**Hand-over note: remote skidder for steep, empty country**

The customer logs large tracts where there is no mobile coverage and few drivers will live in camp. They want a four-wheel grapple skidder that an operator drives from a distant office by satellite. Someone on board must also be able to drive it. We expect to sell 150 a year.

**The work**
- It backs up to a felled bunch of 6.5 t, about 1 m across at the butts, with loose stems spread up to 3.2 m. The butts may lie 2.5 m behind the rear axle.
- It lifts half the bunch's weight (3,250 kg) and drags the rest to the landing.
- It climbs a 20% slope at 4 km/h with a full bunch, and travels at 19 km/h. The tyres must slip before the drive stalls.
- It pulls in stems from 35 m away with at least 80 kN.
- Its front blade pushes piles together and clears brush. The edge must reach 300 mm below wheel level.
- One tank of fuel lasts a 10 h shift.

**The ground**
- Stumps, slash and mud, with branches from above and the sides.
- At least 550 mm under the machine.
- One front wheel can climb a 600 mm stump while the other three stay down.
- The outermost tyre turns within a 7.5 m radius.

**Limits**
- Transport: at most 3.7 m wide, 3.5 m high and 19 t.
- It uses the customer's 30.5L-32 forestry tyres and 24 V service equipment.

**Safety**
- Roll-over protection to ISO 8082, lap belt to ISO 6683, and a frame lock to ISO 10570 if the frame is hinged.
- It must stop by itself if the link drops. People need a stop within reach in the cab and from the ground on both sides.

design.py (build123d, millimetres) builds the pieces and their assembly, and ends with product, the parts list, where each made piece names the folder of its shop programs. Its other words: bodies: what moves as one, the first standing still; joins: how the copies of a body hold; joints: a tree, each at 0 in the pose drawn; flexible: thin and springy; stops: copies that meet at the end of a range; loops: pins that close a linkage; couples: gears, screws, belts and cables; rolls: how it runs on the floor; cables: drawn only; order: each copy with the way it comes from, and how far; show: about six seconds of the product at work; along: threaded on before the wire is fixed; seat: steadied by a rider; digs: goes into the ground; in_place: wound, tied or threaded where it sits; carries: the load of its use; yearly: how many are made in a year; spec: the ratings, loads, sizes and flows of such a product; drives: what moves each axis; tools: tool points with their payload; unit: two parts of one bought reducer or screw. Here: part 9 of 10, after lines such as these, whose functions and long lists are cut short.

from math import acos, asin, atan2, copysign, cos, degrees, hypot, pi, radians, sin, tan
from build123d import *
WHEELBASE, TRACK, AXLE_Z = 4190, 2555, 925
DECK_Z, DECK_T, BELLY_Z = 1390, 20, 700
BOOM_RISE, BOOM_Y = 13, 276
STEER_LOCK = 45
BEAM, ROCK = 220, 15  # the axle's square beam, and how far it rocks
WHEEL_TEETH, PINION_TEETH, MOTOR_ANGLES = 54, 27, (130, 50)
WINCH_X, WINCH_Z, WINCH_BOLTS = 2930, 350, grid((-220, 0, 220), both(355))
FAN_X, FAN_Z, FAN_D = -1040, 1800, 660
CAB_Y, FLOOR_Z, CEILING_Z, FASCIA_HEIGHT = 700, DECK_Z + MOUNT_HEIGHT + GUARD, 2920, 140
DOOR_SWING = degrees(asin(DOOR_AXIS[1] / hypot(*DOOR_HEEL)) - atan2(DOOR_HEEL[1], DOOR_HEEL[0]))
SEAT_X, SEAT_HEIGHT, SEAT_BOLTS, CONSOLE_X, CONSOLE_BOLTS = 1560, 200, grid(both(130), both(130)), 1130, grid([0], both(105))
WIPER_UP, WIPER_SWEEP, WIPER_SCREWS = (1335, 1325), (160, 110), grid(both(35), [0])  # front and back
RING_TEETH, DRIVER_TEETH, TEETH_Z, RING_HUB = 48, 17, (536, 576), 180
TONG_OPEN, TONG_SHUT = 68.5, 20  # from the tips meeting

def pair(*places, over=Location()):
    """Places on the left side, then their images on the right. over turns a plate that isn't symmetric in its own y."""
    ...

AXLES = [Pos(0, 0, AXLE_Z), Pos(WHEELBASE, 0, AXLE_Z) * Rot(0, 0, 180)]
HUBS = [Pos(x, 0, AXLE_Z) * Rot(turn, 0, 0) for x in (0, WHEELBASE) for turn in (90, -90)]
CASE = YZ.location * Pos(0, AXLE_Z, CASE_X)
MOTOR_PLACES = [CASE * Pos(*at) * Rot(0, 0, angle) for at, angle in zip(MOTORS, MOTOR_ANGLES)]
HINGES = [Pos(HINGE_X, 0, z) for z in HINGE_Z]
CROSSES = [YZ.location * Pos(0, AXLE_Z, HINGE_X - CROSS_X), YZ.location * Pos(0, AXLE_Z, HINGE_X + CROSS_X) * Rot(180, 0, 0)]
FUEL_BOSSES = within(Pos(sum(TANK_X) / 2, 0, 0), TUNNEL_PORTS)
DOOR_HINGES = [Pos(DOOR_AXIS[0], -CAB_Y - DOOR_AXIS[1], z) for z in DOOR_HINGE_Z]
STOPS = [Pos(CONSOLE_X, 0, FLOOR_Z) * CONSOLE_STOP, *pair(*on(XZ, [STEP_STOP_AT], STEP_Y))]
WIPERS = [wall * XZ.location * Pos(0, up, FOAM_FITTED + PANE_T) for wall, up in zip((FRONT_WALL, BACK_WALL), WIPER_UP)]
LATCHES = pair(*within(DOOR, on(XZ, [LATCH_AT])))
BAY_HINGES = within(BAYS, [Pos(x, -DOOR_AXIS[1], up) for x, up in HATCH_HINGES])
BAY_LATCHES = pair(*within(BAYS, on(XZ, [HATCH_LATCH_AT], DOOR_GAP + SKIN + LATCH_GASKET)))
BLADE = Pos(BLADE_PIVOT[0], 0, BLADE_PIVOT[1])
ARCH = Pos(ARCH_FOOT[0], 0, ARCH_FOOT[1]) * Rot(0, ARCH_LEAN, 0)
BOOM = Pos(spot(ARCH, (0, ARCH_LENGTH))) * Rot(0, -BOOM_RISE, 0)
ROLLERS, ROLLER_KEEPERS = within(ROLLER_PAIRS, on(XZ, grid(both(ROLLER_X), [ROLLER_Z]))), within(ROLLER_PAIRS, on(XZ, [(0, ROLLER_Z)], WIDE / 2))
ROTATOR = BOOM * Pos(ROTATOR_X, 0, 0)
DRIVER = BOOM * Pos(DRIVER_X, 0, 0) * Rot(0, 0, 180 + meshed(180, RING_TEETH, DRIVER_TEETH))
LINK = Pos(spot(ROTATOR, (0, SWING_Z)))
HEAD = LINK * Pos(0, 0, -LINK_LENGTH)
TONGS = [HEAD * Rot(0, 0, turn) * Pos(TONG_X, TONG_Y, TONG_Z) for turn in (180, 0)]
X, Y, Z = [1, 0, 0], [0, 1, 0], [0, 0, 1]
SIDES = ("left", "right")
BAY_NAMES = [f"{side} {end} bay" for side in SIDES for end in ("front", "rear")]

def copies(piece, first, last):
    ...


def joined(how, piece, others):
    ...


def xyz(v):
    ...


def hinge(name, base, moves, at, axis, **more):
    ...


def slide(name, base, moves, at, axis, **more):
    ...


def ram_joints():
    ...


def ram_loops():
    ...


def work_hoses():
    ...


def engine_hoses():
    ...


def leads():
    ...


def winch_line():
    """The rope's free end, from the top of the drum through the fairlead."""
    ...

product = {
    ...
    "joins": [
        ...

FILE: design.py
        ["Outrigger web-1", "Front frame side-1", "weld"],
        ["Outrigger web-2", "Front frame side-2", "weld"],
        ["Outrigger plate-1", "Outrigger web-1", "weld"],
        ["Outrigger plate-2", "Outrigger web-2", "weld"],
        ["Pin collar-1", "Front frame side-1", "weld"],
        ["Pin collar-2", "Outrigger plate-1", "weld"],
        ["Pin collar-3", "Front frame side-2", "weld"],
        ["Pin collar-4", "Outrigger plate-2", "weld"],
        ["Eye boss-1", "Outrigger plate-1", "weld"],
        ["Eye boss-2", "Front frame side-1", "weld"],
        ["Eye boss-3", "Outrigger plate-2", "weld"],
        ["Eye boss-4", "Front frame side-2", "weld"],
        *joined("weld", "Front deck-1", [*copies("Front frame side", 1, 2), "Chin plate-1", "Front bulkhead-1", *copies("Outrigger web", 1, 2), *copies("Outrigger plate", 1, 2)]),
        ["Hinge fork plate-1", "Front bulkhead-1", "weld"],
        ["Hinge fork plate-2", "Front bulkhead-1", "weld"],
        ["Hinge fork plate-3", "Front bulkhead-1", "weld"],
        *joined("weld", "Hinge fork plate-4", ["Front bulkhead-1", "Front deck-1"]),
        ["Steering eye lug-1", "Front bulkhead-1", "weld"],
        ["Steering eye lug-2", "Front bulkhead-1", "weld"],
        ["Steering eye lug-3", "Front bulkhead-1", "weld"],
        ["Steering eye lug-4", "Front bulkhead-1", "weld"],
        *joined("weld", "Step box wrapper-1", ["Front frame side-1", "Front bulkhead-1"]),
        *joined("weld", "Step box wrapper-2", ["Front frame side-2", "Front bulkhead-1"]),
        *joined("weld", "Battery shelf-1", ["Front frame side-1", "Step box wrapper-1"]),
        *joined("weld", "Battery shelf-2", ["Front frame side-2", "Step box wrapper-2"]),
        *joined("weld", "Step box face-1", ["Step box wrapper-1", "Battery shelf-1"]),
        *joined("weld", "Step box face-2", ["Step box wrapper-2", "Battery shelf-2"]),
        ["Lower step-1", "Step box face-1", "weld"],
        ["Lower step-2", "Step box face-2", "weld"],
        ["Lower step-3", "Step hanger-1", "weld"],
        ["Lower step-4", "Step hanger-2", "weld"],
        *joined("weld", "Upper step-1", ["Front frame side-1", "Front deck-1", "Step box wrapper-1", "Step box face-1"]),
        *joined("weld", "Upper step-2", ["Front frame side-2", "Front deck-1", "Step box wrapper-2", "Step box face-2"]),
        ["Cab skirt-1", "Upper step-1", "weld"],
        ["Cab skirt-2", "Upper step-2", "weld"],
        ["Hose guide-1", "Front deck-1", "weld"],
        ["Flag block-1", "Hinge fork plate-1", "weld"],
        *joined("weld", "Front bulkhead-1", copies("Steering stop", 1, 2)),
        ["Battery tray-1", "Battery shelf-1", "weld"],
        ["Battery tray-2", "Battery shelf-2", "weld"],
        ["Strap pad-1", "Battery strap-1", "glue"],
        ["Strap pad-2", "Battery strap-2", "glue"],
        ["Grommet-1", "Front frame side-1", "press"],
        ["Grommet-2", "Front frame side-1", "press"],
        ["Grommet-3", "Front frame side-2", "press"],
        ["Grommet-4", "Front frame side-2", "press"],
        ["Trunnion bush-1", "Pillow block-1", "press"],
        ["Trunnion bush-2", "Pillow block-2", "press"],
        ["Output wheel-1", "Output shaft-1", "press"],
        ["Bearing cone 30214-1", "Output shaft-1", "press"],
        ["Bearing cone 30214-2", "Output shaft-1", "press"],
        ["Bearing cup 30214-1", "Bearing carrier-1", "press"],
        ["Lip seal 70-1", "Bearing carrier-1", "press"],
        ["Bearing cup 30214-2", "Bearing carrier-2", "press"],
        ["Lip seal 70-2", "Bearing carrier-2", "press"],
        ["Motor pinion-1", "Drive motor shaft-1", "press"],
        ["Motor pinion-2", "Drive motor shaft-2", "press"],
        ["Case dowel-1", "Case front plate-1", "press"],
        ["Case dowel-2", "Case front plate-1", "press"],
        # Rear frame
        ["Rear frame side-1", "Rear bulkhead-1", "weld"],
        ["Rear frame side-2", "Rear bulkhead-1", "weld"],
        *joined("weld", "Cross plate-1", copies("Rear frame side", 1, 2)),
        *joined("weld", "Cross plate-2", copies("Rear frame side", 1, 2)),
        *joined("weld", "Keel-1", ["Rear bulkhead-1", "Cross plate-1"]),
        *joined("weld", "Keel-2", ["Rear bulkhead-1", "Cross plate-1"]),
        *joined("weld", "Keel gusset-1", ["Rear bulkhead-1", "Keel-1"]),
        *joined("weld", "Keel gusset-2", ["Rear bulkhead-1", "Keel-2"]),
        *joined("weld", "Steering base lug-1", ["Cross plate-1", "Keel-1"]),
        *joined("weld", "Steering base lug-2", ["Cross plate-1", "Keel-1"]),
        *joined("weld", "Steering base lug-3", ["Cross plate-1", "Keel-2"]),
        *joined("weld", "Steering base lug-4", ["Cross plate-1", "Keel-2"]),
        ["Foot rib-1", "Cross plate-2", "weld"],
        ["Foot rib-2", "Cross plate-2", "weld"],
        ["Pin collar-5", "Foot rib-1", "weld"],
        ["Pin collar-6", "Rear frame side-1", "weld"],
        ["Pin collar-7", "Foot rib-2", "weld"],
        ["Pin collar-8", "Rear frame side-2", "weld"],
        ["Boom cylinder lug-1", "Cross plate-2", "weld"],
        ["Boom cylinder lug-2", "Cross plate-2", "weld"],
        ["Boom cylinder lug-3", "Cross plate-2", "weld"],
        ["Boom cylinder lug-4", "Cross plate-2", "weld"],
        *joined("weld", "Butt plate-1", [*copies("Rear frame side", 1, 2), *copies("Foot rib", 1, 2), *copies("Boom cylinder lug", 1, 4)]),
        *joined("weld", "Axle pad-1", ["Rear frame side-1", "Foot rib-1", "Cross plate-2"]),
        *joined("weld", "Bottom chord-1", ["Rear frame side-1", *copies("Cross plate", 1, 2)]),
        *joined("weld", "Axle pad-2", ["Rear frame side-2", "Foot rib-2", "Cross plate-2"]),
        *joined("weld", "Bottom chord-2", ["Rear frame side-2", *copies("Cross plate", 1, 2)]),
        *joined("weld", "Rear deck-1", ["Rear bulkhead-1", *copies("Rear frame side", 1, 2), *copies("Cross plate", 1, 2), *copies("Keel", 1, 2), *copies("Foot rib", 1, 2)]),
        ["Arch cylinder lug-1", "Rear deck-1", "weld"],
        ["Arch cylinder lug-2", "Rear deck-1", "weld"],
        ["Arch cylinder lug-3", "Rear deck-1", "weld"],
        ["Arch cylinder lug-4", "Rear deck-1", "weld"],
        ["Hinge tongue-1", "Rear bulkhead-1", "weld"],
        ["Hinge tongue-2", "Rear bulkhead-1", "weld"],
        ["Hinge housing-1", "Hinge tongue-1", "weld"],
        ["Hinge housing-2", "Hinge tongue-2", "weld"],
        ["Hose guide-2", "Rear deck-1", "weld"],
        ["Lock lug-1", "Rear bulkhead-1", "weld"],
        *joined("weld", "Fuel tank tunnel-1", copies("Port boss", 1, 4)),
        ["Bearing cup 30220-1", "Hinge housing-1", "press"],
        ["Bearing cup 30220-2", "Hinge housing-1", "press"],
        ["Bearing cup 30220-3", "Hinge housing-2", "press"],
        ["Bearing cup 30220-4", "Hinge housing-2", "press"],
        ["Lip seal 120-1", "Hinge housing-1", "press"],
        ["Lip seal 120-2", "Hinge housing-1", "press"],
        ["Lip seal 120-3", "Hinge housing-2", "press"],
        ["Lip seal 120-4", "Hinge housing-2", "press"],
        ["Angle magnet-1", "Hinge pin-2", "glue"],
        # Fuel tank
        ["Filler boss-1", "Fuel tank lid-1", "weld"],
        ["Fuel tank side-1", "Fuel tank lid-1", "weld"],
        ["Fuel tank side-2", "Fuel tank lid-1", "weld"],
        *joined("weld", "Fuel tank tunnel-1", copies("Fuel tank side", 1, 2)),
        *joined("weld", "Fuel tank end-1", ["Fuel tank lid-1", *copies("Fuel tank side", 1, 2), "Fuel tank tunnel-1"]),
        *joined("weld", "Fuel tank end-2", ["Fuel tank lid-1", *copies("Fuel tank side", 1, 2), "Fuel tank tunnel-1"]),
        # Oil tank
        ["Oil tank top-1", "Oil tank floor-1", "weld"],
        ["Filler boss-2", "Oil tank top-1", "weld"],
        *joined("weld", "Oil tank floor-1", [*copies("Return boss", 1, 2), "Port boss-5", "Suction pad-1", "Oil diffuser-1", "Oil weir-1"]),
        *joined("weld", "Oil tank leg-1", ["Oil tank floor-1", "Oil tank top-1", "Oil diffuser-1", "Oil weir-1", *copies("Oil tank rib", 1, 2)]),
        *joined("weld", "Oil tank leg-2", ["Oil tank floor-1", "Oil tank top-1", "Oil diffuser-1", "Oil weir-1", *copies("Oil tank rib", 3, 4)]),
        # Cab shell
        ["Front post-1", "Cab floor-1", "weld"],
        ["Front post-2", "Cab floor-1", "weld"],
        ["Rear post-1", "Cab floor-1", "weld"],
        ["Rear post-2", "Cab floor-1", "weld"],
        *joined("weld", "Cab ceiling-1", copies("Roof bow", 1, 2)),
        *joined("weld", "Left cab side-1", ["Cab floor-1", "Front post-1", "Rear post-1"]),
        *joined("weld", "Right cab side-1", ["Cab floor-1", "Front post-2", "Rear post-2"]),
        *joined("weld", "Cab front wall-1", ["Cab floor-1", *copies("Front post", 1, 2), "Left cab side-1", "Right cab side-1"]),
        *joined("weld", "Cab back wall-1", ["Cab floor-1", "Left cab side-1", "Right cab side-1"]),
        *joined("weld", "Cab ceiling-1", [*copies("Front post", 1, 2), *copies("Rear post", 1, 2), "Left cab side-1", "Right cab side-1", "Cab front wall-1", "Cab back wall-1"]),
        ["Roof side-1", "Cab ceiling-1", "weld"],
        ["Roof side-2", "Cab ceiling-1", "weld"],
        *joined("weld", "Roof front-1", ["Cab ceiling-1", *copies("Roof side", 1, 2)]),
        *joined("weld", "Roof back-1", ["Cab ceiling-1", *copies("Roof side", 1, 2)]),
        *joined("weld", "Roof bow-1", copies("Roof pad", 1, 2)),
        *joined("weld", "Roof bow-2", copies("Roof pad", 3, 4)),
        *joined("weld", "Roof front-1", [*copies("Roof pad", 5, 6), *copies("Buffer doubler", 1, 2)]),
        *joined("weld", "Roof back-1", copies("Roof pad", 7, 8)),
        ["Cab hinge lug-1", "Left cab side-1", "weld"],
        ["Cab hinge lug-2", "Left cab side-1", "weld"],
        ["Cab hinge lug-3", "Left cab side-1", "weld"],
        ["Cab hinge lug-4", "Left cab side-1", "weld"],
        ["Cab hinge lug-5", "Right cab side-1", "weld"],

        ["Cab hinge lug-6", "Right cab side-1", "weld"],
        ["Cab hinge lug-7", "Right cab side-1", "weld"],
        ["Cab hinge lug-8", "Right cab side-1", "weld"],
        ["Handrail-1", "Left cab side-1", "weld"],
        ["Handrail-2", "Right cab side-1", "weld"],
        *joined("weld", "Left cab side-1", copies("Handrail", 3, 4)),
        *joined("weld", "Right cab side-1", copies("Handrail", 5, 6)),
        ["Floor grommet-1", "Cab floor-1", "press"],
        ["Aircon lid-1", "Aircon cover-1", "weld"],
        ["Grommet-5", "Cab ceiling-1", "press"],
        ["Grommet-6", "Cab ceiling-1", "press"],
        ["Windscreen gasket-1", "Cab front wall-1", "glue"],
        ["Back gasket-1", "Cab back wall-1", "glue"],
        ["Quarter gasket-1", "Left cab side-1", "glue"],
        ["Quarter gasket-2", "Right cab side-1", "glue"],
        # Left door leaf
        ["Door hinge lug-1", "Door-1", "weld"],
        ["Door hinge lug-2", "Door-1", "weld"],
        ["Door seal-1", "Door-1", "glue"],
        ["Door gasket-1", "Door-1", "glue"],
        # Right door leaf
        ["Door hinge lug-3", "Door-2", "weld"],
        ["Door hinge lug-4", "Door-2", "weld"],
        ["Door seal-2", "Door-2", "glue"],
        ["Door gasket-2", "Door-2", "glue"],
        # Cowl
        ["Right cowl-1", "Left cowl-1", "weld"],
        # Nose
        ["Weld nut M10-1", "Nose front-1", "weld"],
        ["Weld nut M10-2", "Nose front-1", "weld"],
        ["Weld nut M10-3", "Nose front-1", "weld"],
        ["Weld nut M10-4", "Nose front-1", "weld"],
        ["Weld nut M10-5", "Nose front-1", "weld"],
        ["Weld nut M10-6", "Nose front-1", "weld"],
        ["Left nose side-1", "Nose front-1", "weld"],
        ["Right nose side-1", "Nose front-1", "weld"],
        *joined("weld", "Nose top-1", ["Nose front-1", "Left nose side-1", "Right nose side-1"]),
        *joined("weld", "Cooler baffle-1", ["Left nose side-1", "Right nose side-1"]),
        ["Weld nut M12-1", "Nose top-1", "weld"],
        ["Weld nut M12-2", "Nose top-1", "weld"],
        ["Weld nut M12-3", "Nose top-1", "weld"],
        ["Weld nut M12-4", "Nose top-1", "weld"],
        # Left hood side
        ["Weld nut M10-7", "Left hood frame-1", "weld"],
        ["Weld nut M10-8", "Left hood frame-1", "weld"],
        ["Weld nut M10-9", "Left hood frame-1", "weld"],
        ["Weld nut M10-10", "Left hood frame-1", "weld"],
        ["Weld nut M10-11", "Left hood frame-1", "weld"],
        ["Weld nut M10-12", "Left hood frame-1", "weld"],
        ["Weld nut M10-13", "Left hood frame-1", "weld"],
        ["Weld nut M10-14", "Left hood frame-1", "weld"],
        ["Weld nut M10-15", "Left hood frame-1", "weld"],
        ["Weld nut M10-16", "Left hood frame-1", "weld"],
        ["Weld nut M10-17", "Left hood frame-1", "weld"],
        ["Weld nut M10-18", "Left hood frame-1", "weld"],
        ["Weld nut M10-19", "Left hood frame-1", "weld"],
        # Right hood side
        ["Weld nut M10-20", "Right hood frame-1", "weld"],
        ["Weld nut M10-21", "Right hood frame-1", "weld"],
        ["Weld nut M10-22", "Right hood frame-1", "weld"],
        ["Weld nut M10-23", "Right hood frame-1", "weld"],
        ["Weld nut M10-24", "Right hood frame-1", "weld"],
        ["Weld nut M10-25", "Right hood frame-1", "weld"],
        ["Weld nut M10-26", "Right hood frame-1", "weld"],
        ["Weld nut M10-27", "Right hood frame-1", "weld"],
        ["Weld nut M10-28", "Right hood frame-1", "weld"],
        ["Weld nut M10-29", "Right hood frame-1", "weld"],
        ["Weld nut M10-30", "Right hood frame-1", "weld"],
        ["Weld nut M10-31", "Right hood frame-1", "weld"],
        ["Weld nut M10-32", "Right hood frame-1", "weld"],
        *joined("weld", "Left hood frame-1", copies("Hood hinge lug", 1, 8)),
        *joined("weld", "Right hood frame-1", copies("Hood hinge lug", 9, 16)),
        *joined("weld", "Front engine door-1", copies("Engine door lug", 1, 2)),
        ["Engine door seal-1", "Front engine door-1", "glue"],
        *joined("weld", "Rear engine door-1", copies("Engine door lug", 3, 4)),
        ["Engine door seal-2", "Rear engine door-1", "glue"],
        *joined("weld", "Front engine door-2", copies("Engine door lug", 5, 6)),
        ["Engine door seal-3", "Front engine door-2", "glue"],
        *joined("weld", "Rear engine door-2", copies("Engine door lug", 7, 8)),
        ["Engine door seal-4", "Rear engine door-2", "glue"],
        ["Precleaner-1", "Air cleaner-1", "clamp"],
        # Exhaust
        ["Exhaust pipe-1", "Exhaust flange-1", "weld"],
        # Limb risers
        ["Limb riser-1", "Riser foot-1", "weld"],
        ["Limb riser-2", "Riser foot-1", "weld"],
        ["Riser head plate-1", "Limb riser-1", "weld"],
        ["Riser head plate-2", "Limb riser-2", "weld"],
        # Blade weldment
        ["Blade diaphragm-1", "Mouldboard-1", "weld"],
        ["Blade diaphragm-2", "Mouldboard-1", "weld"],
        ["Blade diaphragm-3", "Mouldboard-1", "weld"],
        ["Blade diaphragm-4", "Mouldboard-1", "weld"],
        *joined("weld", "Blade box-1", ["Mouldboard-1", *copies("Blade diaphragm", 1, 4)]),
        *joined("weld", "Blade end plate-1", ["Mouldboard-1", "Blade box-1"]),
        *joined("weld", "Blade end plate-2", ["Mouldboard-1", "Blade box-1"]),
        *joined("weld", "Cutting edge-1", ["Mouldboard-1", *copies("Blade end plate", 1, 2)]),
        ["Blade rib-1", "Mouldboard-1", "weld"],
        ["Blade rib-2", "Mouldboard-1", "weld"],
        ["Push arm side-1", "Blade box-1", "weld"],
        ["Push arm side-2", "Blade box-1", "weld"],
        *joined("weld", "Push arm top-1", ["Blade box-1", "Push arm side-1"]),
        *joined("weld", "Push arm top-2", ["Blade box-1", "Push arm side-2"]),
        *joined("weld", "Push arm bottom-1", ["Blade box-1", "Push arm side-1"]),
        *joined("weld", "Push arm bottom-2", ["Blade box-1", "Push arm side-2"]),
        *joined("weld", "Push arm side-3", ["Blade box-1", "Push arm top-1", "Push arm bottom-1"]),
        *joined("weld", "Push arm side-4", ["Blade box-1", "Push arm top-2", "Push arm bottom-2"]),
        *joined("weld", "Pivot boss-1", ["Push arm side-1", "Push arm side-3"]),
        *joined("weld", "Pivot boss-2", ["Push arm side-2", "Push arm side-4"]),
        *joined("weld", "Blade cylinder lug-1", ["Blade box-1", "Push arm side-1"]),
        *joined("weld", "Blade cylinder lug-2", ["Blade box-1", "Push arm side-2"]),
        *joined("weld", "Blade cylinder lug-3", ["Blade box-1", "Push arm side-3"]),
        *joined("weld", "Blade cylinder lug-4", ["Blade box-1", "Push arm side-4"]),
        ["Blade horn-1", "Blade box-1", "weld"],
        ["Blade horn-2", "Blade box-1", "weld"],
        ["Log deflector-1", "Blade horn-1", "weld"],
        ["Log deflector-2", "Blade horn-2", "weld"],
        ["Pivot bush-1", "Pivot boss-1", "press"],
        ["Pivot bush-2", "Pivot boss-1", "press"],
        ["Pivot bush-3", "Pivot boss-2", "press"],
        ["Pivot bush-4", "Pivot boss-2", "press"],
        # Arch weldment
        ["Arch sill-1", "Arch face-1", "weld"],
        *joined("weld", "Arch bar-1", ["Arch face-1", "Arch sill-1"]),
        *joined("weld", "Arch bar-2", ["Arch face-1", "Arch sill-1"]),
        *joined("weld", "Arch bar-3", ["Arch face-1", "Arch sill-1"]),
        *joined("weld", "Arch bar-4", ["Arch face-1", "Arch sill-1"]),
        *joined("weld", "Arch crossbar-1", copies("Arch bar", 1, 4)),
        *joined("weld", "Arch crossbar-2", copies("Arch bar", 1, 4)),
        *joined("weld", "Arch lintel-1", ["Arch face-1", *copies("Arch bar", 1, 4)]),
        ["Pin collar-9", "Boom pivot lug-1", "weld"],
        ["Pin collar-10", "Boom pivot lug-3", "weld"],
        ["Pin collar-11", "Boom pivot lug-2", "weld"],
        ["Pin collar-12", "Boom pivot lug-4", "weld"],
        *joined("weld", "Arch sill-1", copies("Lower arch bar", 1, 2)),
        *joined("weld", "Arch crossbar-1", copies("Lower arch bar", 1, 2)),
        *joined("weld", "Arch crossbar-2", copies("Upper arch bar", 1, 2)),
        *joined("weld", "Arch lintel-1", copies("Upper arch bar", 1, 2)),
        ["Arch window rim-1", "Arch face-1", "weld"],
        *joined("weld", "Fairlead plate-1", copies("Fairlead lug", 1, 4)),
        *joined("press", "Fairlead roller-1", copies("Roller bush", 1, 2)),
        *joined("press", "Fairlead roller-2", copies("Roller bush", 3, 4)),
        *joined("press", "Fairlead roller-3", copies("Roller bush", 5, 6)),
        *joined("press", "Fairlead roller-4", copies("Roller bush", 7, 8)),
        *joined("weld", "Arch leg plate-1", ["Arch face-1", "Arch sill-1", *copies("Arch crossbar", 1, 2), "Arch lintel-1"]),
        *joined("weld", "Arch leg plate-2", ["Arch face-1", "Arch sill-1", *copies("Arch crossbar", 1, 2), "Arch lintel-1"]),
        ["Arch leg front-1", "Arch leg plate-1", "weld"],
        ["Arch leg front-2", "Arch leg plate-2", "weld"],
        *joined("weld", "Arch top plate-1", ["Arch face-1", "Arch lintel-1", *copies("Arch leg plate", 1, 2), *copies("Arch leg front", 1, 2)]),
        ["Boom pivot lug-1", "Arch top plate-1", "weld"],
        ["Boom pivot lug-2", "Arch top plate-1", "weld"],
        ["Boom pivot lug-3", "Arch top plate-1", "weld"],
        ["Boom pivot lug-4", "Arch top plate-1", "weld"],
        *joined("weld", "Arch wing-1", ["Arch face-1", "Arch leg front-1", "Arch top plate-1"]),
        *joined("weld", "Arch wing-2", ["Arch face-1", "Arch leg front-2", "Arch top plate-1"]),
        *joined("weld", "Pivot boss-3", ["Arch leg plate-1", "Arch wing-1"]),
        *joined("weld", "Pivot boss-4", ["Arch leg plate-2", "Arch wing-2"]),
        ["Hose guide-3", "Arch sill-1", "weld"],
        ["Hose guide-4", "Arch lintel-1", "weld"],
        ["Pivot bush-5", "Pivot boss-3", "press"],
        ["Pivot bush-6", "Pivot boss-3", "press"],
        ["Pivot bush-7", "Pivot boss-4", "press"],
        ["Pivot bush-8", "Pivot boss-4", "press"],
        # Boom weldment
        ["Boom cheek-1", "Boom top plate-1", "weld"],
        ["Boom cheek-2", "Boom top plate-1", "weld"],
        ["Boom cheek-3", "Boom top plate-1", "weld"],
        ["Boom cheek-4", "Boom top plate-1", "weld"],
        *joined("weld", "Boom heel plate-1", ["Boom top plate-1", *copies("Boom cheek", 1, 2)]),
        *joined("weld", "Left boom side-1", ["Boom top plate-1", "Boom cheek-3"]),
        *joined("weld", "Right boom side-1", ["Boom top plate-1", "Boom cheek-4"]),
        *joined("weld", "Boom bottom plate-1", ["Left boom side-1", "Right boom side-1"]),
        *joined("weld", "Rotator housing-1", ["Boom top plate-1", "Boom bottom plate-1"]),
        *joined("weld", "Boom end plate-1", ["Boom top plate-1", "Left boom side-1", "Right boom side-1", "Boom bottom plate-1"]),
        *joined("weld", "Pivot boss-5", ["Boom cheek-1", "Boom cheek-3"]),
        *joined("weld", "Pivot boss-6", ["Boom cheek-2", "Boom cheek-4"]),
        # Rotator yoke
        *joined("weld", "Yoke flange-1", copies("Swing saddle", 1, 2)),
        *joined("weld", "Swing boss-1", copies("Swing saddle", 1, 2)),
        ["Pivot bush-9", "Pivot boss-5", "press"],
        ["Pivot bush-10", "Pivot boss-5", "press"],
        ["Pivot bush-11", "Pivot boss-6", "press"],
        ["Pivot bush-12", "Pivot boss-6", "press"],
        ["Bearing cup 32028-1", "Rotator housing-1", "press"],
        ["Bearing cup 32028-2", "Rotator housing-1", "press"],
        ["Lip seal 180-1", "Rotator housing-1", "press"],
        ["Lip seal 180-2", "Rotator housing-1", "press"],
        # Gear cover
        ["Gear cover side-1", "Gear cover top-1", "weld"],
        ["Gear cover side-2", "Gear cover top-1", "weld"],
        # Link weldment
        ["Link lug-1", "Link plate-1", "weld"],
        ["Link lug-2", "Link plate-1", "weld"],
        ["Link lug-3", "Link plate-1", "weld"],
        ["Link lug-4", "Link plate-1", "weld"],
        ["Pivot bush-13", "Link lug-2", "press"],
        ["Pivot bush-14", "Link lug-1", "press"],
        ["Pivot bush-15", "Link lug-4", "press"],
        ["Pivot bush-16", "Link lug-3", "press"],
        ["Friction disc-1", "Link lug-2", "glue"],
        ["Friction disc-2", "Link lug-4", "glue"],
        ["Friction disc-3", "Link lug-2", "glue"],
        ["Friction disc-4", "Link lug-4", "glue"],
        # Head weldment
        ["Circlip-1", "Hose bush-1", "snap"],
        ["Circlip-2", "Hose bush-2", "snap"],
        ["Head face-1", "Head top plate-1", "weld"],
        ["Head face-2", "Head top plate-1", "weld"],
        *joined("weld", "Head bottom plate-1", copies("Head face", 1, 2)),
        ["Head tie-1", "Head bottom plate-1", "weld"],
        ["Pin collar-13", "Head tie-1", "weld"],
        ["Pin collar-14", "Head tie-1", "weld"],
        ["Head boss-1", "Head face-2", "weld"],
        ["Head boss-2", "Head face-1", "weld"],
        ["Head boss-3", "Head face-2", "weld"],
        ["Head boss-4", "Head face-1", "weld"],
        ["Swing saddle-3", "Head top plate-1", "weld"],
        ["Swing saddle-4", "Head top plate-1", "weld"],
        *joined("weld", "Swing boss-2", copies("Swing saddle", 3, 4)),
        # Left tong weldment
        ["Tong back-1", "Tong side-1", "weld"],
        ["Tong throat-1", "Tong side-1", "weld"],
        ["Tong tip-1", "Tong side-1", "weld"],
        *joined("weld", "Tong side-2", ["Tong back-1", "Tong throat-1", "Tong tip-1"]),
        *joined("weld", "Tong boss-1", copies("Tong side", 1, 2)),
        ["Eye boss-5", "Tong side-2", "weld"],
        ["Eye boss-6", "Tong side-1", "weld"],
        ["Pivot bush-17", "Tong boss-1", "press"],
        ["Pivot bush-18", "Tong boss-1", "press"],
        # Right tong weldment
        ["Tong back-2", "Tong side-3", "weld"],
        ["Tong throat-2", "Tong side-3", "weld"],
        ["Tong tip-2", "Tong side-3", "weld"],
        *joined("weld", "Tong side-4", ["Tong back-2", "Tong throat-2", "Tong tip-2"]),
        *joined("weld", "Tong boss-2", copies("Tong side", 3, 4)),
        ["Eye boss-7", "Tong side-4", "weld"],
        ["Eye boss-8", "Tong side-3", "weld"],
        ["Pivot bush-19", "Tong boss-2", "press"],
        ["Pivot bush-20", "Tong boss-2", "press"],
        ["Spring pin-1", "Swing pin-1", "press"],
        ["Spring pin-2", "Swing pin-2", "press"],
        ["Winch rope-1", "Winch drum-1", "linked"],
        # Front left rim
        ["Wheel disc-1", "Rim barrel-1", "weld"],
        *joined("weld", "Rim band-1", ["Wheel disc-1", "Well wall-1"]),
        *joined("weld", "Well wall-1", ["Rim seat-2", "Valve guard-1"]),
        *joined("weld", "Rim seat-1", ["Rim barrel-1", "Rim flange-1"]),
        ["Rim flange-2", "Rim seat-2", "weld"],
        *joined("press", "Tyre-1", copies("Rim seat", 1, 2)),
        ["Tyre valve-1", "Well wall-1", "press"],
        # Front right rim
        ["Wheel disc-2", "Rim barrel-2", "weld"],
        *joined("weld", "Rim band-2", ["Wheel disc-2", "Well wall-2"]),
        *joined("weld", "Well wall-2", ["Rim seat-4", "Valve guard-2"]),
        *joined("weld", "Rim seat-3", ["Rim barrel-2", "Rim flange-3"]),
        ["Rim flange-4", "Rim seat-4", "weld"],
        *joined("press", "Tyre-2", copies("Rim seat", 3, 4)),
        ["Tyre valve-2", "Well wall-2", "press"],
        # Rear left rim
        ["Wheel disc-3", "Rim barrel-3", "weld"],
        *joined("weld", "Rim band-3", ["Wheel disc-3", "Well wall-3"]),
        *joined("weld", "Well wall-3", ["Rim seat-6", "Valve guard-3"]),
        *joined("weld", "Rim seat-5", ["Rim barrel-3", "Rim flange-5"]),
        ["Rim flange-6", "Rim seat-6", "weld"],
        *joined("press", "Tyre-3", copies("Rim seat", 5, 6)),
        ["Tyre valve-3", "Well wall-3", "press"],
        # Rear right rim
        ["Wheel disc-4", "Rim barrel-4", "weld"],
        *joined("weld", "Rim band-4", ["Wheel disc-4", "Well wall-4"]),
        *joined("weld", "Well wall-4", ["Rim seat-8", "Valve guard-4"]),
        *joined("weld", "Rim seat-7", ["Rim barrel-4", "Rim flange-7"]),
        ["Rim flange-8", "Rim seat-8", "weld"],
        *joined("press", "Tyre-4", copies("Rim seat", 7, 8)),
        ["Tyre valve-4", "Well wall-4", "press"],
    ],
    "joints": [
        hinge("steering", "front", "rear", HINGES[0], Z, range=[-STEER_LOCK, STEER_LOCK]),
        hinge("axle rock", "front", "front axle", AXLES[0], X, range=[-ROCK, ROCK]),
        hinge("blade", "front", "blade", BLADE, Y, range=[-62, 0.5]),
        hinge("arch", "rear", "arch", ARCH, Y, range=[-44, 11], after={"boom": 30}),  # the boom's cylinders stand on the frame, so the boom dips as the arch comes forward
        hinge("boom", "arch", "boom", BOOM, Y, range=[-1, 54]),
        hinge("rotator", "boom", "rotator", ROTATOR, Plane(ROTATOR).z_dir),
        hinge("swing", "rotator", "link", LINK, Y, range=[-90 - BOOM_RISE, 57], holds_by=["Friction disc-3", "Pressure plate-1"]),
        hinge("side swing", "link", "head", HEAD, X, range=[-85, 85], holds_by=["Friction disc-4", "Pressure plate-2"]),
        *[hinge(f"{side} tong", "head", f"{side} tong", at, Plane(at).x_dir, range=[-TONG_SHUT, TONG_OPEN]) for side, at in zip(SIDES, TONGS)],
        *[hinge(f"front {side} wheel", "front axle", f"front {side} wheel", hub * Pos(0, 0, TRACK / 2), Y) for side, hub in zip(SIDES, HUBS[:2])],
        *[hinge(f"rear {side} wheel", "rear", f"rear {side} wheel", hub * Pos(0, 0, TRACK / 2), Y) for side, hub in zip(SIDES, HUBS[2:])],
        hinge("front differential", "front axle", "front differential", AXLES[0], Y),
        hinge("rear differential", "rear", "rear differential", AXLES[1], Y),
        hinge("front shaft", "front", "front shaft", CASE, X),
        hinge("rear shaft", "rear", "rear shaft", CROSSES[1], X),
        hinge("front cross", "front shaft", "front cross", CROSSES[0], Z),
        hinge("slip sleeve", "front cross", "slip sleeve", CROSSES[0], Y),
        slide("slip spline", "slip sleeve", "slip spline", CROSSES[1], X, range=[-40, 10]),
        hinge("rear cross", "slip spline", "rear cross", CROSSES[1], Y),
        *[hinge(f"{side} motor", "front", f"{side} motor", at, X) for side, at in zip(SIDES, MOTOR_PLACES)],
        hinge("rotator motor", "boom", "rotator motor", DRIVER, Plane(DRIVER).z_dir),
        hinge("fan", "front", "fan", (FAN_X, 0, FAN_Z), X),
        hinge("winch", "rear", "winch drum", (WINCH_X, 0, DECK_Z + WINCH_Z), Y),
        *[hinge(f"roller {k}", "arch", f"roller {k}", at, Plane(at).z_dir) for k, at in enumerate(ROLLERS, 1)],
        hinge("seat", "front", "seat", (SEAT_X, 0, FLOOR_Z), Z, range=[-100, 0], holds_by=["Seat base-1", "Seat-1"]),
        *[hinge(f"{side} door", "front", f"{side} door", at, [0, 0, way], range=[0, DOOR_SWING], after={f"{side} latch": 90}, holds_by="hand") for side, at, way in zip(SIDES, pair(DOOR_HINGES[0]), (1, -1))],
        *[hinge(f"{side} latch", f"{side} door", f"{side} latch", at, Y, range=[0, 90], holds_by=[f"Latch body-{k}", f"Latch handle-{k}"]) for side, at, k in zip(SIDES, LATCHES, (1, 2))],
        *[hinge(f"{bay} door", "front", f"{bay} door", at, Plane(at).z_dir * way, range=[0, DOOR_SWING], after={f"{bay} latch": 90}, holds_by="hand") for bay, at, way in zip(BAY_NAMES, pair(*BAY_HINGES[::2]), (1, 1, -1, -1))],
        *[hinge(f"{bay} latch", f"{bay} door", f"{bay} latch", at, Plane(at).z_dir, range=[0, 90], holds_by=[f"Latch body-{k}", f"Latch handle-{k}"]) for k, (bay, at) in enumerate(zip(BAY_NAMES, BAY_LATCHES), 3)],
        *[slide(name, "front", name, at, -Plane(at).z_dir, range=[0, 5]) for name, at in zip(("cab stop", "left stop", "right stop"), STOPS)],
        *[hinge(name, "front", name, at, Plane(at).z_dir, range=[0, sweep]) for name, at, sweep in zip(("front wiper", "back wiper"), WIPERS, WIPER_SWEEP)],
        *ram_joints(),
    ],
    "stops": [
        {"joint": "steering", "at": -STEER_LOCK, "between": ["Hinge tongue-1", "Steering stop-1"]},
        {"joint": "steering", "at": STEER_LOCK, "between": ["Hinge tongue-1", "Steering stop-2"]},
        {"joint": "axle rock", "at": -ROCK, "between": ["Front axle housing-1", "Rock stop-1"]},
        {"joint": "axle rock", "at": ROCK, "between": ["Front axle housing-1", "Rock stop-2"]},
    ],
    "loops": [*ram_loops(), {"between": ["rear cross", "rear shaft"], "at": xyz(CROSSES[1]), "axis": Z}],
    "couples": [
        {"follows": "front differential", "drive": "front left wheel", "ratio": 6, "between": ["Half shaft-1", "Planet-1"], "unit": True},
        {"follows": "front right wheel", "drive": "front differential", "ratio": 1 / 6, "between": ["Planet-4", "Half shaft-2"], "unit": True},
        {"follows": "front shaft", "drive": "front differential", "ratio": 4, "between": ["Bevel pinion-1", "Differential-1"], "unit": True},
        {"follows": "rear differential", "drive": "rear left wheel", "ratio": 6, "between": ["Half shaft-3", "Planet-7"], "unit": True},
        {"follows": "rear shaft", "drive": "rear differential", "ratio": 4, "between": ["Bevel pinion-2", "Differential-2"], "unit": True},
        {"follows": "rear right wheel", "drive": "rear differential", "ratio": 1 / 6, "between": ["Planet-10", "Half shaft-4"], "unit": True},
        {"follows": "left motor", "drive": "front shaft", "ratio": -WHEEL_TEETH / PINION_TEETH, "between": ["Motor pinion-1", "Output wheel-1"]},
        {"follows": "right motor", "drive": "front shaft", "ratio": -WHEEL_TEETH / PINION_TEETH, "between": ["Motor pinion-2", "Output wheel-1"]},
        {"follows": "rotator motor", "drive": "rotator", "ratio": -RING_TEETH / DRIVER_TEETH, "between": ["Rotator pinion-1", "Rotator wheel-1"]},
    ],
    "rolls": {"along": [-1, 0, 0], "wheels": [["front left wheel", "Tyre-1"], ["front right wheel", "Tyre-2"], ["rear left wheel", "Tyre-3"], ["rear right wheel", "Tyre-4"]], "driven_by": "front left wheel"},
    # Cylinders on their levers as drawn, rated at the pump's 210 bar, at peak on the 240 bar port reliefs.
    # Where two motors or two cylinders share a joint, the left one is named and the figures are the pair's; a closed valve is a cylinder's brake
    "drives": [
        # Travel, through the transfer case, the cardan shafts and both axles: the sum of all four wheels stands on one
        {"joint": "front left wheel", "by": ["Drive motor-1", "Drive motor shaft-1"], "rated": 120000, "peak": 160000, "speed": 330, "brake": True},
        {"joint": "steering", "by": ["Steering barrel-1", "Steering rod-1"], "rated": 62000, "peak": 71000, "speed": 22, "brake": True},
        {"joint": "blade", "by": ["Blade barrel-1", "Blade rod-1"], "rated": 43000, "peak": 49000, "speed": 18, "brake": True},
        {"joint": "arch", "by": ["Arch barrel-1", "Arch rod-1"], "rated": 137000, "peak": 157000, "speed": 13, "brake": True},
        {"joint": "boom", "by": ["Boom barrel-1", "Boom rod-1"], "rated": 167000, "peak": 191000, "speed": 10, "brake": True, "with": "arch"},
        {"joint": "rotator", "by": ["Rotator motor-1", "Rotator motor shaft-1"], "rated": 2400, "peak": 2500, "speed": 60, "brake": True},
        {"joint": "left tong", "by": ["Tong barrel-1", "Tong rod-1"], "rated": 51000, "peak": 58000, "speed": 25, "brake": True},
        {"joint": "right tong", "by": ["Tong barrel-2", "Tong rod-2"], "rated": 51000, "peak": 58000, "speed": 25, "brake": True},
        {"joint": "winch", "by": ["Winch-1", "Winch drum-1"], "rated": 15000, "peak": 15000, "speed": 180, "brake": True},
        {"joint": "front wiper", "by": ["Wiper motor-1", "Wiper arm-1"], "rated": 3, "peak": 8, "speed": 240, "brake": True},
        {"joint": "back wiper", "by": ["Wiper motor-2", "Wiper arm-2"], "rated": 3, "peak": 8, "speed": 240, "brake": True},
    ],
    # Half of a dragged bunch of 6.5 t. It hangs plumb on the swing link, and so asks 90 kNm of the boom,
    # and of the rotator 0.3 kNm as drawn and 2.2 kNm with the boom raised most
    "tools": [{"on": "Head bottom plate-1", "at": xyz(HEAD * Pos(0, 0, -1300)), "payload_kg": 3250}],
    "carries": [{"on": ["Tong throat-1", "Tong throat-2"], "newtons": 32000}],
    "digs": ["Cutting edge-1", "Mouldboard-1", "Blade box-1", *copies("Blade end plate", 1, 2), *copies("Blade rib", 1, 2), *copies("Push arm side", 1, 4), *copies("Push arm bottom", 1, 2), *copies("Push arm top", 1, 2), *copies("Blade cylinder lug", 1, 4)],
    "spec": {"grams": 16881000, "size": [None, 3330, None], "volts": 24},
    # Oil. The engine turns the pump stack, which draws from the oil tank. The valve bank's oil returns through the left filter,
    #   the case oil of pumps and motors through the cooler and the right filter.
    #   Drive loop, 450 bar, 400 l/min: two 38 mm hoses to each drive motor.
    #   Work circuit, 210 bar, 180 l/min: the valve bank, then a pair of 20 mm hoses to each cylinder, the rotator motor and the winch;
    #   the tongs' pair ends on each side of the rotary gland. The gear pump fills the accumulator; its block has a 12 mm hose to each axle's brakes,
    #   to each differential's lock and to the parking brake, and returns to the valve bank. The locks are open unless switched on.
    #   The hoses' swaged ends, tees and clips are not drawn, and hoses leave the valve bank in the order of their lanes, not of its sections
    # Rail 1, 24 V: two batteries in series, 300 A terminal fuse, isolator, 80 A alternator. 14 mm cables feed the starter.
    #   The engine is the earth, and straps tie frame and cab to it.
    # Rail 2, 24 V, 51 A with everything on, from the isolator's 70 A fuse to the machine controller's fuse block. Its outputs drive the valve bank's solenoids,
    #   the pumps' and both motors' controls, the proportional brake valve, both differential-lock valves, the parking brake's release valve,
    #   the air conditioner (10 A), both wipers (2 A each), the lamps and the beacon. It reads the speed pickup, the brake pressure and both tanks' levels, and
    #   over CAN the engine, the steering angle sensor, the console and the seat's joysticks.
    # Rail 3, 24 V 20 A, isolated, from the converter to the computer, which feeds and reads six cameras, lidar, inertial sensor, GPS and satellite antenna.
    # Stop: the cab's button, those on both step boxes and the radio receiver lie in series with the coils of the gateway board's two relays. These carry the supply of the controller's outputs,
    #   so a stop centres the pumps and valves and lets the parking brake's springs close. The board also passes the computer's commands to the machine's CAN.
    #   In remote driving its own timer drops both relays when fresh commands cease.
    "cables": [*work_hoses(), *engine_hoses(), *leads(), winch_line()],
    "order": [
        {"group": "front frame", "steps": [
            {"put": ["Front frame side-1"]},
            {"put": ["Front frame side-2"], "from": [0, 0, 1], "travel": 700},
            {"put": copies("Cradle beam", 1, 2), "from": [0, 0, 1], "travel": 320},
            {"put": ["Chin plate-1"], "from": [0, 0, 1], "travel": 680},
            {"put": ["Front bulkhead-1"], "from": [0, 0, 1], "travel": 740},
            {"put": copies("Case bracket", 1, 2), "from": [0, 0, 1], "travel": 600},
            {"put": ["Valve tray-1"], "from": [0, 0, 1], "travel": 240},
            {"put": copies("Rock stop", 1, 2), "from": [0, 0, 1], "travel": 230},
            {"put": copies("Belly rail", 1, 2), "from": [0, 0, -1], "travel": 40},
            {"put": copies("Outrigger web", 1, 2), "from": [0, 0, 1], "travel": 490},
            {"put": copies("Outrigger plate", 1, 2), "from": [0, 0, 1], "travel": 580},
            {"put": copies("Pin collar", 1, 2), "from": [0, -1, 0], "travel": 40},
            {"put": copies("Pin collar", 3, 4), "from": [0, 1, 0], "travel": 40},
            {"put": copies("Eye boss", 1, 4), "from": [0, 0, 1], "travel": 210},
            {"put": ["Front deck-1"], "from": [0, 0, 1], "travel": 40},
            {"put": ["Hinge fork plate-1"], "from": [0, 0, 1], "travel": 720},
            {"put": ["Flag block-1"], "from": [0, 0, -1], "travel": 60},
            {"put": copies("Steering stop", 1, 2), "from": [1, 0, 0], "travel": 460},
            {"put": ["Hinge fork plate-2"], "from": [0, 0, 1], "travel": 570},
            {"put": ["Hinge fork plate-3"], "from": [0, 0, 1], "travel": 200},
            {"put": ["Hinge fork plate-4"], "from": [0, 0, 1], "travel": 70},
            {"put": copies("Steering eye lug", 1, 2), "from": [0, -1, 0], "travel": 340},
            {"put": copies("Steering eye lug", 3, 4), "from": [0, 1, 0], "travel": 340},
            {"put": copies("Step box wrapper", 1, 2), "from": [0, 0, 1], "travel": 700},
            {"put": copies("Battery shelf", 1, 2), "from": [0, 0, 1], "travel": 350},
            {"put": copies("Battery tray", 1, 2), "from": [0, 0, 1], "travel": 350},
            {"put": copies("Step box face", 1, 2), "from": [0, 0, 1], "travel": 680},
            {"put": ["Lower step-1"], "from": [0, -1, 0], "travel": 130},
            {"put": ["Lower step-2"], "from": [0, 1, 0], "travel": 130},
            {"put": copies("Upper step", 1, 2), "from": [0, 0, 1], "travel": 40},
            {"put": copies("Cab skirt", 1, 2), "from": [0, 0, 1], "travel": 40},
            {"put": ["Hose guide-1"], "from": [0, 0, 1], "travel": 40},
        ]},
        {"put": ["@front frame"]},
        {"put": ["Grommet-1"], "from": [0, 1, 0], "travel": 40},
        {"put": ["Grommet-2"], "from": [0, 1, 0], "travel": 50},
        {"put": copies("Grommet", 3, 4), "from": [0, -1, 0], "travel": 40},
        {"group": "front pillow", "steps": [
            {"put": ["Pillow block-1"]},
            {"put": ["Trunnion bush-1"], "from": [1, 0, 0], "travel": 100},
            {"put": ["Grease nipple-1"], "from": [0, 1, 0], "travel": 110},
        ]},
        {"group": "rear pillow", "steps": [
            {"put": ["Pillow block-2"]},
            {"put": ["Trunnion bush-2"], "from": [-1, 0, 0], "travel": 100},
            {"put": ["Grease nipple-2"], "from": [0, 1, 0], "travel": 110},
        ]},
        {"group": "front axle set", "steps": [
            {"put": [
                "Front axle housing-1", "Bevel pinion-1", "Differential-1", *copies("Half shaft", 1, 2), *copies("Wheel hub", 1, 2), *copies("Planet", 1, 6),
                *copies("Hub bearing", 1, 4), *copies("Face seal", 1, 2), *copies("Ring gear", 1, 2), *copies("Wet brake pack", 1, 2),
            ]},
            {"put": ["@front pillow"], "from": [-1, 0, 0], "travel": 110},
            {"put": ["@rear pillow"], "from": [1, 0, 0], "travel": 110},
        ]},
        {"group": "front carrier", "steps": [
            {"put": ["Bearing carrier-1"]},
            {"put": ["Bearing cup 30214-1"], "from": [1, 0, 0], "travel": 50},
            {"put": ["Lip seal 70-1"], "from": [-1, 0, 0], "travel": 40},
            {"put": ["Carrier seal-1"], "from": [1, 0, 0], "travel": 40},
        ]},
        {"group": "output shaft set", "steps": [
            {"put": ["Output shaft-1"]},
            {"put": ["Wheel key-1"], "from": [0, 1, 0], "travel": 40},
            {"put": ["Output wheel-1"], "from": [-1, 0, 0], "travel": 230},
            {"put": ["Bearing cone 30214-1"], "from": [-1, 0, 0], "travel": 160},
            {"put": ["Bearing cone 30214-2"], "from": [1, 0, 0], "travel": 270},
        ]},
        {"group": "rear carrier", "steps": [
            {"put": ["Bearing carrier-2"]},
            {"put": ["Bearing cup 30214-2"], "from": [-1, 0, 0], "travel": 50},
            {"put": ["Lip seal 70-2"], "from": [1, 0, 0], "travel": 40},
            {"put": ["Carrier shim-1"], "from": [-1, 0, 0], "travel": 60},
            {"put": ["Carrier seal-2"], "from": [-1, 0, 0], "travel": 40},
        ]},
        {"group": "left motor set", "steps": [
            {"put": ["Drive motor-1", "Drive motor shaft-1"]},
            {"put": ["Motor pinion-1"], "from": [1, 0, 0], "travel": 100},
            {"put": ["End washer-1"], "from": [1, 0, 0], "travel": 40},
            {"put": ["Bolt M12x20-1"], "from": [1, 0, 0], "travel": 60},
        ]},
        {"group": "right motor set", "steps": [
            {"put": ["Drive motor-2", "Drive motor shaft-2"]},
            {"put": ["Motor pinion-2"], "from": [1, 0, 0], "travel": 100},
            {"put": ["End washer-2"], "from": [1, 0, 0], "travel": 40},
            {"put": ["Bolt M12x20-2"], "from": [1, 0, 0], "travel": 60},
        ]},
        {"group": "transfer case", "steps": [
            {"put": ["Case front plate-1"]},
            {"put": ["@front carrier"], "from": [-1, 0, 0], "travel": 50},
            {"put": copies("Bolt M10x30", 1, 4), "from": [-1, 0, 0], "travel": 70},
            {"put": copies("Case dowel", 1, 2), "from": [1, 0, 0], "travel": 50},
            {"put": ["Case ring-1"], "from": [1, 0, 0], "travel": 150},
            {"put": ["@output shaft set"], "from": [1, 0, 0], "travel": 150},
            {"put": ["Case cover-1"], "from": [1, 0, 0], "travel": 50},
            {"put": copies("Bolt M16x150", 1, 9), "from": [1, 0, 0], "travel": 190},
            {"put": ["@rear carrier"], "from": [1, 0, 0], "travel": 270},
            {"put": copies("Bolt M10x30", 5, 8), "from": [1, 0, 0], "travel": 70},
            {"put": ["@left motor set"], "from": [-1, 0, 0], "travel": 150},
            {"put": ["@right motor set"], "from": [-1, 0, 0], "travel": 150},
            {"put": ["Bolt M20x45-1", *copies("Bolt M20x45", 3, 6), "Bolt M20x45-8"], "path": [[-90, 0, 0], [0, 0, 200]]},
            {"put": ["Bolt M20x45-2", "Bolt M20x45-7"], "path": [[-1500, 0, 0]]},
            {"put": ["Oil plug-1"], "from": [1, 0, 0], "travel": 40},
            {"put": ["Breather plug-1"], "from": [1, 0, 0], "travel": 40},
            {"put": ["Speed pickup-1"], "from": [1, 0, 0], "travel": 60},
            {"put": ["Parking brake disc-1"], "from": [1, 0, 0], "travel": 210},
            {"put": ["Parking brake caliper-1"], "path": [[0, 0, 60], [300, 0, 0]]},
            {"put": copies("Bolt M16x40", 1, 2), "from": [1, 0, 0], "travel": 80},
            {"put": ["Companion flange-1"], "from": [-1, 0, 0], "travel": 100},
            {"put": ["Companion flange-2"], "from": [1, 0, 0], "travel": 100},
            {"put": ["Flange retainer-1"], "from": [-1, 0, 0], "travel": 70},
            {"put": copies("Bolt M10x25", 1, 2), "from": [-1, 0, 0], "travel": 70},
            {"put": ["Flange retainer-2"], "from": [1, 0, 0], "travel": 70},
            {"put": copies("Bolt M10x25", 3, 4), "from": [1, 0, 0], "travel": 70},
        ]},
        {"put": ["@transfer case"], "path": [[-120, 0, 0], [0, 0, 900]]},
        {"put": copies("Bolt M20x45", 9, 12), "from": [-1, 0, 0], "travel": 90},
        {"put": ["Front cardan shaft-1", "Front slip yoke-1"], "path": [[-10, 0, 0], [0, 0, -400]]},
        {"put": ["@front axle set"], "path": [[-10, 0, 0], [0, 0, -600]]},
        {"put": copies("Bolt M24x100", 1, 8), "from": [0, 0, -1], "travel": 150},
        {"put": ["Bolt M12x30-1", *copies("Bolt M12x30", 4, 8)], "path": [[220, 0, 0], [0, 0, -400]]},
        {"put": copies("Bolt M12x30", 2, 3), "path": [[670, 0, 0], [0, 0, 600]]},
        {"put": copies("Bolt M12x30", 9, 12), "path": [[-130, 0, 0], [0, 0, 600]]},
        {"put": copies("Bolt M12x30", 13, 16), "path": [[-70, 0, 0], [0, 0, -300]]},
        {"put": ["Valve bank-1"], "from": [0, 0, 1], "travel": 40},
        {"put": copies("Bolt M10x25", 5, 6), "from": [0, 0, 1], "travel": 70},
        {"put": copies("Oil filter", 1, 2), "from": [0, 0, -1], "travel": 520},
        {"put": copies("Bolt M10x25", 9, 12), "from": [0, 0, -1], "travel": 520},
        {"put": ["Brake accumulator-1"], "from": [0, 0, 1], "travel": 40},
        {"put": copies("Bolt M10x25", 7, 8), "from": [0, 0, 1], "travel": 70},
        {"group": "rear frame", "steps": [
            {"put": ["Rear bulkhead-1"]},
            {"put": copies("Rear frame side", 1, 2), "from": [0, 0, 1], "travel": 540},
            {"put": copies("Cross plate", 1, 2), "from": [0, 0, 1], "travel": 450},
            {"put": copies("Keel", 1, 2), "from": [0, 0, 1], "travel": 620},
            {"put": copies("Keel gusset", 1, 2), "from": [0, 0, -1], "travel": 120},
            {"put": ["Steering base lug-1"], "from": [0, 0, 1], "travel": 350},
            {"put": ["Steering base lug-2", "Steering base lug-4"], "from": [0, 0, 1], "travel": 260},
            {"put": ["Steering base lug-3"], "from": [0, 0, -1], "travel": 320},
            {"put": copies("Foot rib", 1, 2), "from": [0, 0, 1], "travel": 300},
            {"put": copies("Pin collar", 5, 6), "from": [0, -1, 0], "travel": 40},
            {"put": copies("Pin collar", 7, 8), "from": [0, 1, 0], "travel": 40},
            {"put": copies("Boom cylinder lug", 1, 4), "from": [0, 0, 1], "travel": 270},
            {"put": ["Butt plate-1"], "from": [1, 0, 0], "travel": 220},
            {"put": ["Axle pad-1"], "from": [0, 0, -1], "travel": 400},
            {"put": ["Axle pad-2"], "from": [0, 0, -1], "travel": 400},
            {"put": copies("Bottom chord", 1, 2), "from": [0, 0, 1], "travel": 420},
            {"put": ["Rear deck-1"], "from": [0, 0, 1], "travel": 90},
            {"put": copies("Arch cylinder lug", 1, 4), "from": [0, 0, 1], "travel": 40},
            {"put": ["Hinge tongue-1"], "from": [0, 1, 0], "travel": 930},
            {"put": ["Hinge tongue-2"], "from": [-1, 0, 0], "travel": 40},
            {"put": copies("Hinge housing", 1, 2), "from": [0, 0, 1], "travel": 100},
            {"put": ["Hose guide-2"], "from": [0, 0, 1], "travel": 40},
            {"put": ["Lock lug-1"], "from": [-1, 0, 0], "travel": 600},
        ]},
        {"group": "rear frame set", "steps": [
            {"put": ["@rear frame"]},
            {"put": copies("Grease nipple", 3, 4), "from": [0, -1, 0], "travel": 450},
            {"put": ["Lock bar-1"], "from": [0, 1, 0], "travel": 60},
            {"put": copies("Lock bolt", 1, 2), "from": [0, 1, 0], "travel": 100},
            {"put": ["Bearing cup 30220-1", "Bearing cup 30220-3"], "from": [0, 0, 1], "travel": 70},
            {"put": ["Bearing cup 30220-2", "Bearing cup 30220-4"], "from": [0, 0, -1], "travel": 70},
            {"put": ["Bearing cone 30220-1", "Bearing cone 30220-3"], "from": [0, 0, 1], "travel": 50},
            {"put": ["Bearing cone 30220-2", "Bearing cone 30220-4"], "from": [0, 0, -1], "travel": 50},
            {"put": ["Lip seal 120-1", "Lip seal 120-3"], "from": [0, 0, 1], "travel": 40},
            {"put": ["Lip seal 120-2", "Lip seal 120-4"], "from": [0, 0, -1], "travel": 40},
            {"put": ["Rear cardan shaft-1", "Rear slip yoke-1", "Support bearing-1"], "from": [1, 0, 0], "travel": 160},
            {"put": copies("Bolt M12x30", 17, 20), "from": [1, 0, 0], "travel": 70},
            {"put": [
                "Rear axle housing-1", "Bevel pinion-2", "Differential-2", *copies("Half shaft", 3, 4), *copies("Wheel hub", 3, 4), *copies("Planet", 7, 12),
                *copies("Hub bearing", 5, 8), *copies("Face seal", 3, 4), *copies("Ring gear", 3, 4), *copies("Wet brake pack", 3, 4),
            ], "path": [[5, 0, 0], [0, 0, -500]]},
            {"put": ["Bolt M24x75-1", "Bolt M24x75-3"], "from": [0, 0, -1], "travel": 130},
            {"put": ["Bolt M24x75-2", *copies("Bolt M24x75", 4, 8)], "from": [0, 0, -1], "travel": 120},
            {"put": copies("Bolt M12x30", 21, 24), "path": [[-70, 0, 0], [0, 0, 700]]},
            {"put": copies("Bolt M12x30", 25, 27), "path": [[-70, 0, 0], [0, 1500, 0]]},
            {"put": ["Bolt M12x30-28"], "path": [[-70, 0, 0], [0, -1500, 0]]},
            {"put": ["Steering barrel-1", "Steering rod-1"], "from": [-0.9994, -0.0345, 0], "travel": 1300},
            {"put": ["Steering barrel-2", "Steering rod-2"], "from": [-0.9994, 0.0345, 0], "travel": 1300},
            {"put": ["Cylinder pin-1"], "path": [[0, 0, 160], [0, 160, 0], [0, 0, -600]]},
            {"put": ["Cylinder pin-2"], "path": [[0, 0, 140], [0, -410, 0], [0, 0, -600]]},
            {"put": ["Small keeper-1"], "path": [[0, 150, 0], [0, 0, -400]]},
            {"put": ["Small keeper-2"], "path": [[0, -150, 0], [0, 0, -400]]},
            {"put": copies("Bolt M12x25", 1, 2), "from": [0, 0, -1], "travel": 70},
        ]},
        {"put": ["@rear frame set"], "from": [1, 0, 0], "travel": 400},
        {"put": ["Hinge sleeve-1", "Hinge sleeve-3"], "path": [[0, 0, 70], [0, -1000, 0]]},
        {"put": ["Hinge sleeve-2"], "path": [[0, 0, -500]]},
        {"put": ["Hinge sleeve-4"], "path": [[0, 0, -220], [0, -1000, 0]]},
        {"put": copies("Hinge pin", 1, 2), "path": [[0, 0, 200], [40, 0, 0], [0, -1000, 0]]},
        {"put": copies("Hinge shim", 1, 2), "from": [0, 0, -1], "travel": 40},
        {"put": ["Hinge cap-1"], "from": [0, 0, -1], "travel": 60},
        {"put": copies("Bolt M16x40", 3, 5), "path": [[0, 0, -500]]},
        {"put": ["Height shim-1"], "path": [[0, 0, -200], [0, -1000, 0]]},
        {"put": ["Thrust cap-1"], "path": [[0, 0, -200], [0, -1000, 0]]},
        {"put": copies("Bolt M16x50", 1, 7), "path": [[0, 0, -230], [0, -1000, 0]]},
        {"put": [*copies("Flange yoke", 1, 2), *copies("Cardan cross", 1, 2), "Slip sleeve-1", "Slip spline-1"], "from": [0, -1, 0], "travel": 180},
        {"put": [*copies("Bolt M12x30", 29, 31), *copies("Bolt M12x30", 34, 36)], "path": [[70, 0, 0], [0, 900, 0]]},
        {"put": copies("Bolt M12x30", 32, 33), "path": [[70, 0, 0], [0, -900, 0]]},
        {"put": [*copies("Bolt M12x30", 37, 39), *copies("Bolt M12x30", 42, 44)], "path": [[-70, 0, 0], [0, 900, 0]]},
        {"put": copies("Bolt M12x30", 40, 41), "path": [[-70, 0, 0], [0, -900, 0]]},
        {"put": copies("Cylinder pin", 3, 4), "from": [0, 0, 1], "travel": 160},
        {"put": copies("Small keeper", 3, 4), "from": [-1, 0, 0], "travel": 105},
        {"put": ["Bolt M12x25-3"], "path": [[0, 0, -70], [0, -1500, 0]]},
        {"put": ["Bolt M12x25-4"], "path": [[0, 0, -70], [0, 1500, 0]]},
        {"put": ["Angle magnet-1"], "from": [0, 0, 1], "travel": 40},
        {"put": ["Angle sensor arm-1"], "from": [0, 0, 1], "travel": 40},
        {"put": copies("Bolt M12x20", 3, 4), "from": [0, 0, 1], "travel": 60},
        {"put": ["Steering angle sensor-1"], "from": [0, 0, 1], "travel": 40},
        {"put": copies("Bolt M6x12", 1, 2), "from": [0, 0, 1], "travel": 50},
        {"group": "fuel tank", "steps": [
            {"put": ["Fuel tank lid-1"]},
            {"put": ["Filler boss-1"], "from": [0, 0, 1], "travel": 40},
            {"put": ["Fuel tank side-1"], "from": [0, 1, 0], "travel": 340},
            {"put": ["Fuel tank side-2"], "from": [0, -1, 0], "travel": 340},
            {"put": ["Fuel tank tunnel-1"], "from": [1, 0, 0], "travel": 670},
            {"put": copies("Fuel tank end", 1, 2), "from": [0, 1, 0], "travel": 980},
            {"put": ["Port boss-1", "Port boss-3"], "path": [xyz(Plane(FUEL_BOSSES[0]).z_dir * 50), [0, 0, -150]]},
            {"put": ["Port boss-2", "Port boss-4"], "path": [xyz(Plane(FUEL_BOSSES[1]).z_dir * 50), [0, 0, -150]]},
        ]},
        {"put": ["@fuel tank"], "from": [0, 0, 1], "travel": 690},
        {"put": ["Hose adapter-1", "Port plug-1"], "path": [xyz(Plane(FUEL_BOSSES[0]).z_dir * 50), [0, 0, -200]]},
        {"put": ["Hose adapter-2", "Port plug-2"], "path": [xyz(Plane(FUEL_BOSSES[1]).z_dir * 50), [0, 0, -200]]},
        {"put": copies("Bolt M12x20", 5, 10), "from": [0, 0, 1], "travel": 60},
        {"put": ["Fuel filler-1"], "from": [0, 0, 1], "travel": 680},
        {"put": copies("Bolt M6x16", 1, 2), "from": [0, 0, 1], "travel": 50},
        {"put": ["Rear belly pan-1"], "from": [0, 0, -1], "travel": 220},
        {"put": copies("Bolt M16x30", 1, 4), "from": [0, -1, 0], "travel": 70},
        {"put": copies("Bolt M16x30", 5, 8), "from": [0, 1, 0], "travel": 70},
        {"put": copies("Rubber mount", 1, 4), "from": [0, 0, 1], "travel": 40},
        {"group": "power pack", "steps": [
            {"put": ["Engine-1", "Fan-1"]},
            {"put": ["Pump stack-1"], "from": [1, 0, 0], "travel": 100},
            {"put": ["Bolt M20x50-1"], "path": [[58, 0, 0], [0, 500, 0]]},
            {"put": ["Bolt M20x50-2"], "path": [[58, 0, 0], [0, -500, 0]]},
            {"put": copies("Bolt M20x50", 3, 4), "from": [1, 0, 0], "travel": 100},
            {"put": ["Air cleaner-1"], "from": [0, 0, 1], "travel": 40},
            {"put": ["Muffler-1"], "from": [0, 0, 1], "travel": 40},
            {"put": copies("Bolt M10x25", 13, 16), "from": [0, 0, 1], "travel": 70},
        ]},
        {"put": ["@power pack"], "from": [0, 0, 1], "travel": 270},

        {"put": copies("Bolt M16x80", 1, 4), "from": [0, 0, 1], "travel": 80},
        {"put": ["Cooler pack-1"], "from": [-1, 0, 0], "travel": 530},
        {"put": copies("Bolt M12x25", 5, 8), "from": [0, 0, 1], "travel": 70},
        {"group": "oil tank", "steps": [
            {"put": ["Oil tank floor-1"]},
            {"put": [*copies("Return boss", 1, 2), "Port boss-5", "Suction pad-1"], "from": [0, 0, -1], "travel": 60},
            {"put": ["Oil diffuser-1"], "from": [0, 0, 1], "travel": 450},
            {"put": ["Oil weir-1"], "from": [0, 0, 1], "travel": 450},
            {"put": copies("Oil tank leg", 1, 2), "from": [0, 0, 1], "travel": 890},
            {"put": copies("Oil tank rib", 1, 4), "from": [0, 0, 1], "travel": 890},
            {"put": ["Oil tank top-1"], "from": [0, 0, 1], "travel": 450},
            {"put": ["Filler boss-2"], "from": [0, 0, 1], "travel": 40},
        ]},
        {"group": "oil tank set", "steps": [
            {"put": ["@oil tank"]},
            {"put": [*copies("Return adapter", 1, 2), "Port plug-3", "Suction valve-1"], "from": [0, 0, -1], "travel": 480},
            {"put": copies("Bolt M12x20", 11, 14), "from": [0, 0, -1], "travel": 480},
        ]},
        {"put": ["@oil tank set"], "from": [0, 0, 1], "travel": 40},
        {"put": copies("Bolt M12x20", 15, 18), "from": [0, 0, 1], "travel": 60},
        {"put": ["Oil filler-1"], "from": [0, 0, 1], "travel": 110},
        {"put": copies("Bolt M6x16", 3, 4), "from": [0, 0, 1], "travel": 50},
        {"put": ["Battery-1"], "path": [[0, 0, 18], [0, -260, 0]]},
        {"group": "left hold-down", "steps": [
            {"put": ["Battery strap-1"]},
            {"put": ["Strap pad-1"], "from": [0, 0, -1], "travel": 230},
        ]},
        {"put": ["@left hold-down"], "path": [[0, 0, 5], [0, -200, 0]]},
        {"put": ["Battery-2"], "path": [[0, 0, 18], [0, 260, 0]]},
        {"group": "right hold-down", "steps": [
            {"put": ["Battery strap-2"]},
            {"put": ["Strap pad-2"], "from": [0, 0, -1], "travel": 230},
        ]},
        {"put": ["@right hold-down"], "path": [[0, 0, 5], [0, 200, 0]]},
        {"put": copies("Bolt M8x20", 1, 2), "path": [[0, 0, 60], [0, -300, 0]]},
        {"put": copies("Bolt M8x20", 3, 4), "path": [[0, 0, 60], [0, 300, 0]]},
        {"put": ["Battery isolator-1"], "from": [0, 1, 0], "travel": 250},
        {"put": copies("Bolt M8x16", 1, 2), "from": [0, 0, 1], "travel": 60},
        {"put": copies("Belly door", 1, 2), "from": [0, -1, 0], "travel": 1020},
        {"put": copies("Bolt M16x30", 9, 16), "from": [0, 0, -1], "travel": 70},
        {"group": "cab shell", "steps": [
            {"put": ["Cab floor-1"]},
            {"put": copies("Front post", 1, 2), "from": [-0.1822, 0, 0.9833], "travel": 40},
            {"put": copies("Rear post", 1, 2), "from": [0, 0, 1], "travel": 40},
            {"put": ["Left cab side-1"], "from": [0, 0, 1], "travel": 1450},
            {"put": ["Right cab side-1"], "from": [0, 0, 1], "travel": 1460},
            {"put": ["Cab front wall-1"], "from": [-0.1822, 0, 0.9833], "travel": 1480},
            {"put": ["Cab back wall-1"], "from": [0, 0, 1], "travel": 1450},
            {"put": ["Cab ceiling-1"], "from": [0, 0, 1], "travel": 40},
            {"put": copies("Roof bow", 1, 2), "from": [0, 0, 1], "travel": 40},
            {"put": copies("Roof side", 1, 2), "from": [0, 0, 1], "travel": 40},
            {"put": ["Roof front-1"], "from": [0, 0, 1], "travel": 160},
            {"put": copies("Buffer doubler", 1, 2), "from": [0, 0, 1], "travel": 160},
            {"put": ["Roof back-1"], "from": [0, 0, 1], "travel": 160},
            {"put": copies("Roof pad", 1, 8), "from": [0, 0, 1], "travel": 40},
            {"put": copies("Cab hinge lug", 1, 4), "from": [0, -1, 0], "travel": 40},
            {"put": copies("Cab hinge lug", 5, 8), "from": [0, 1, 0], "travel": 40},
            {"put": ["Handrail-1"], "from": [0.4695, -0.8829, 0], "travel": 40},
            {"put": ["Handrail-2"], "from": [0.4695, 0.8829, 0], "travel": 40},
            {"put": copies("Handrail", 3, 4), "from": [0, -1, 0], "travel": 120},
            {"put": copies("Handrail", 5, 6), "from": [0, 1, 0], "travel": 120},
        ]},
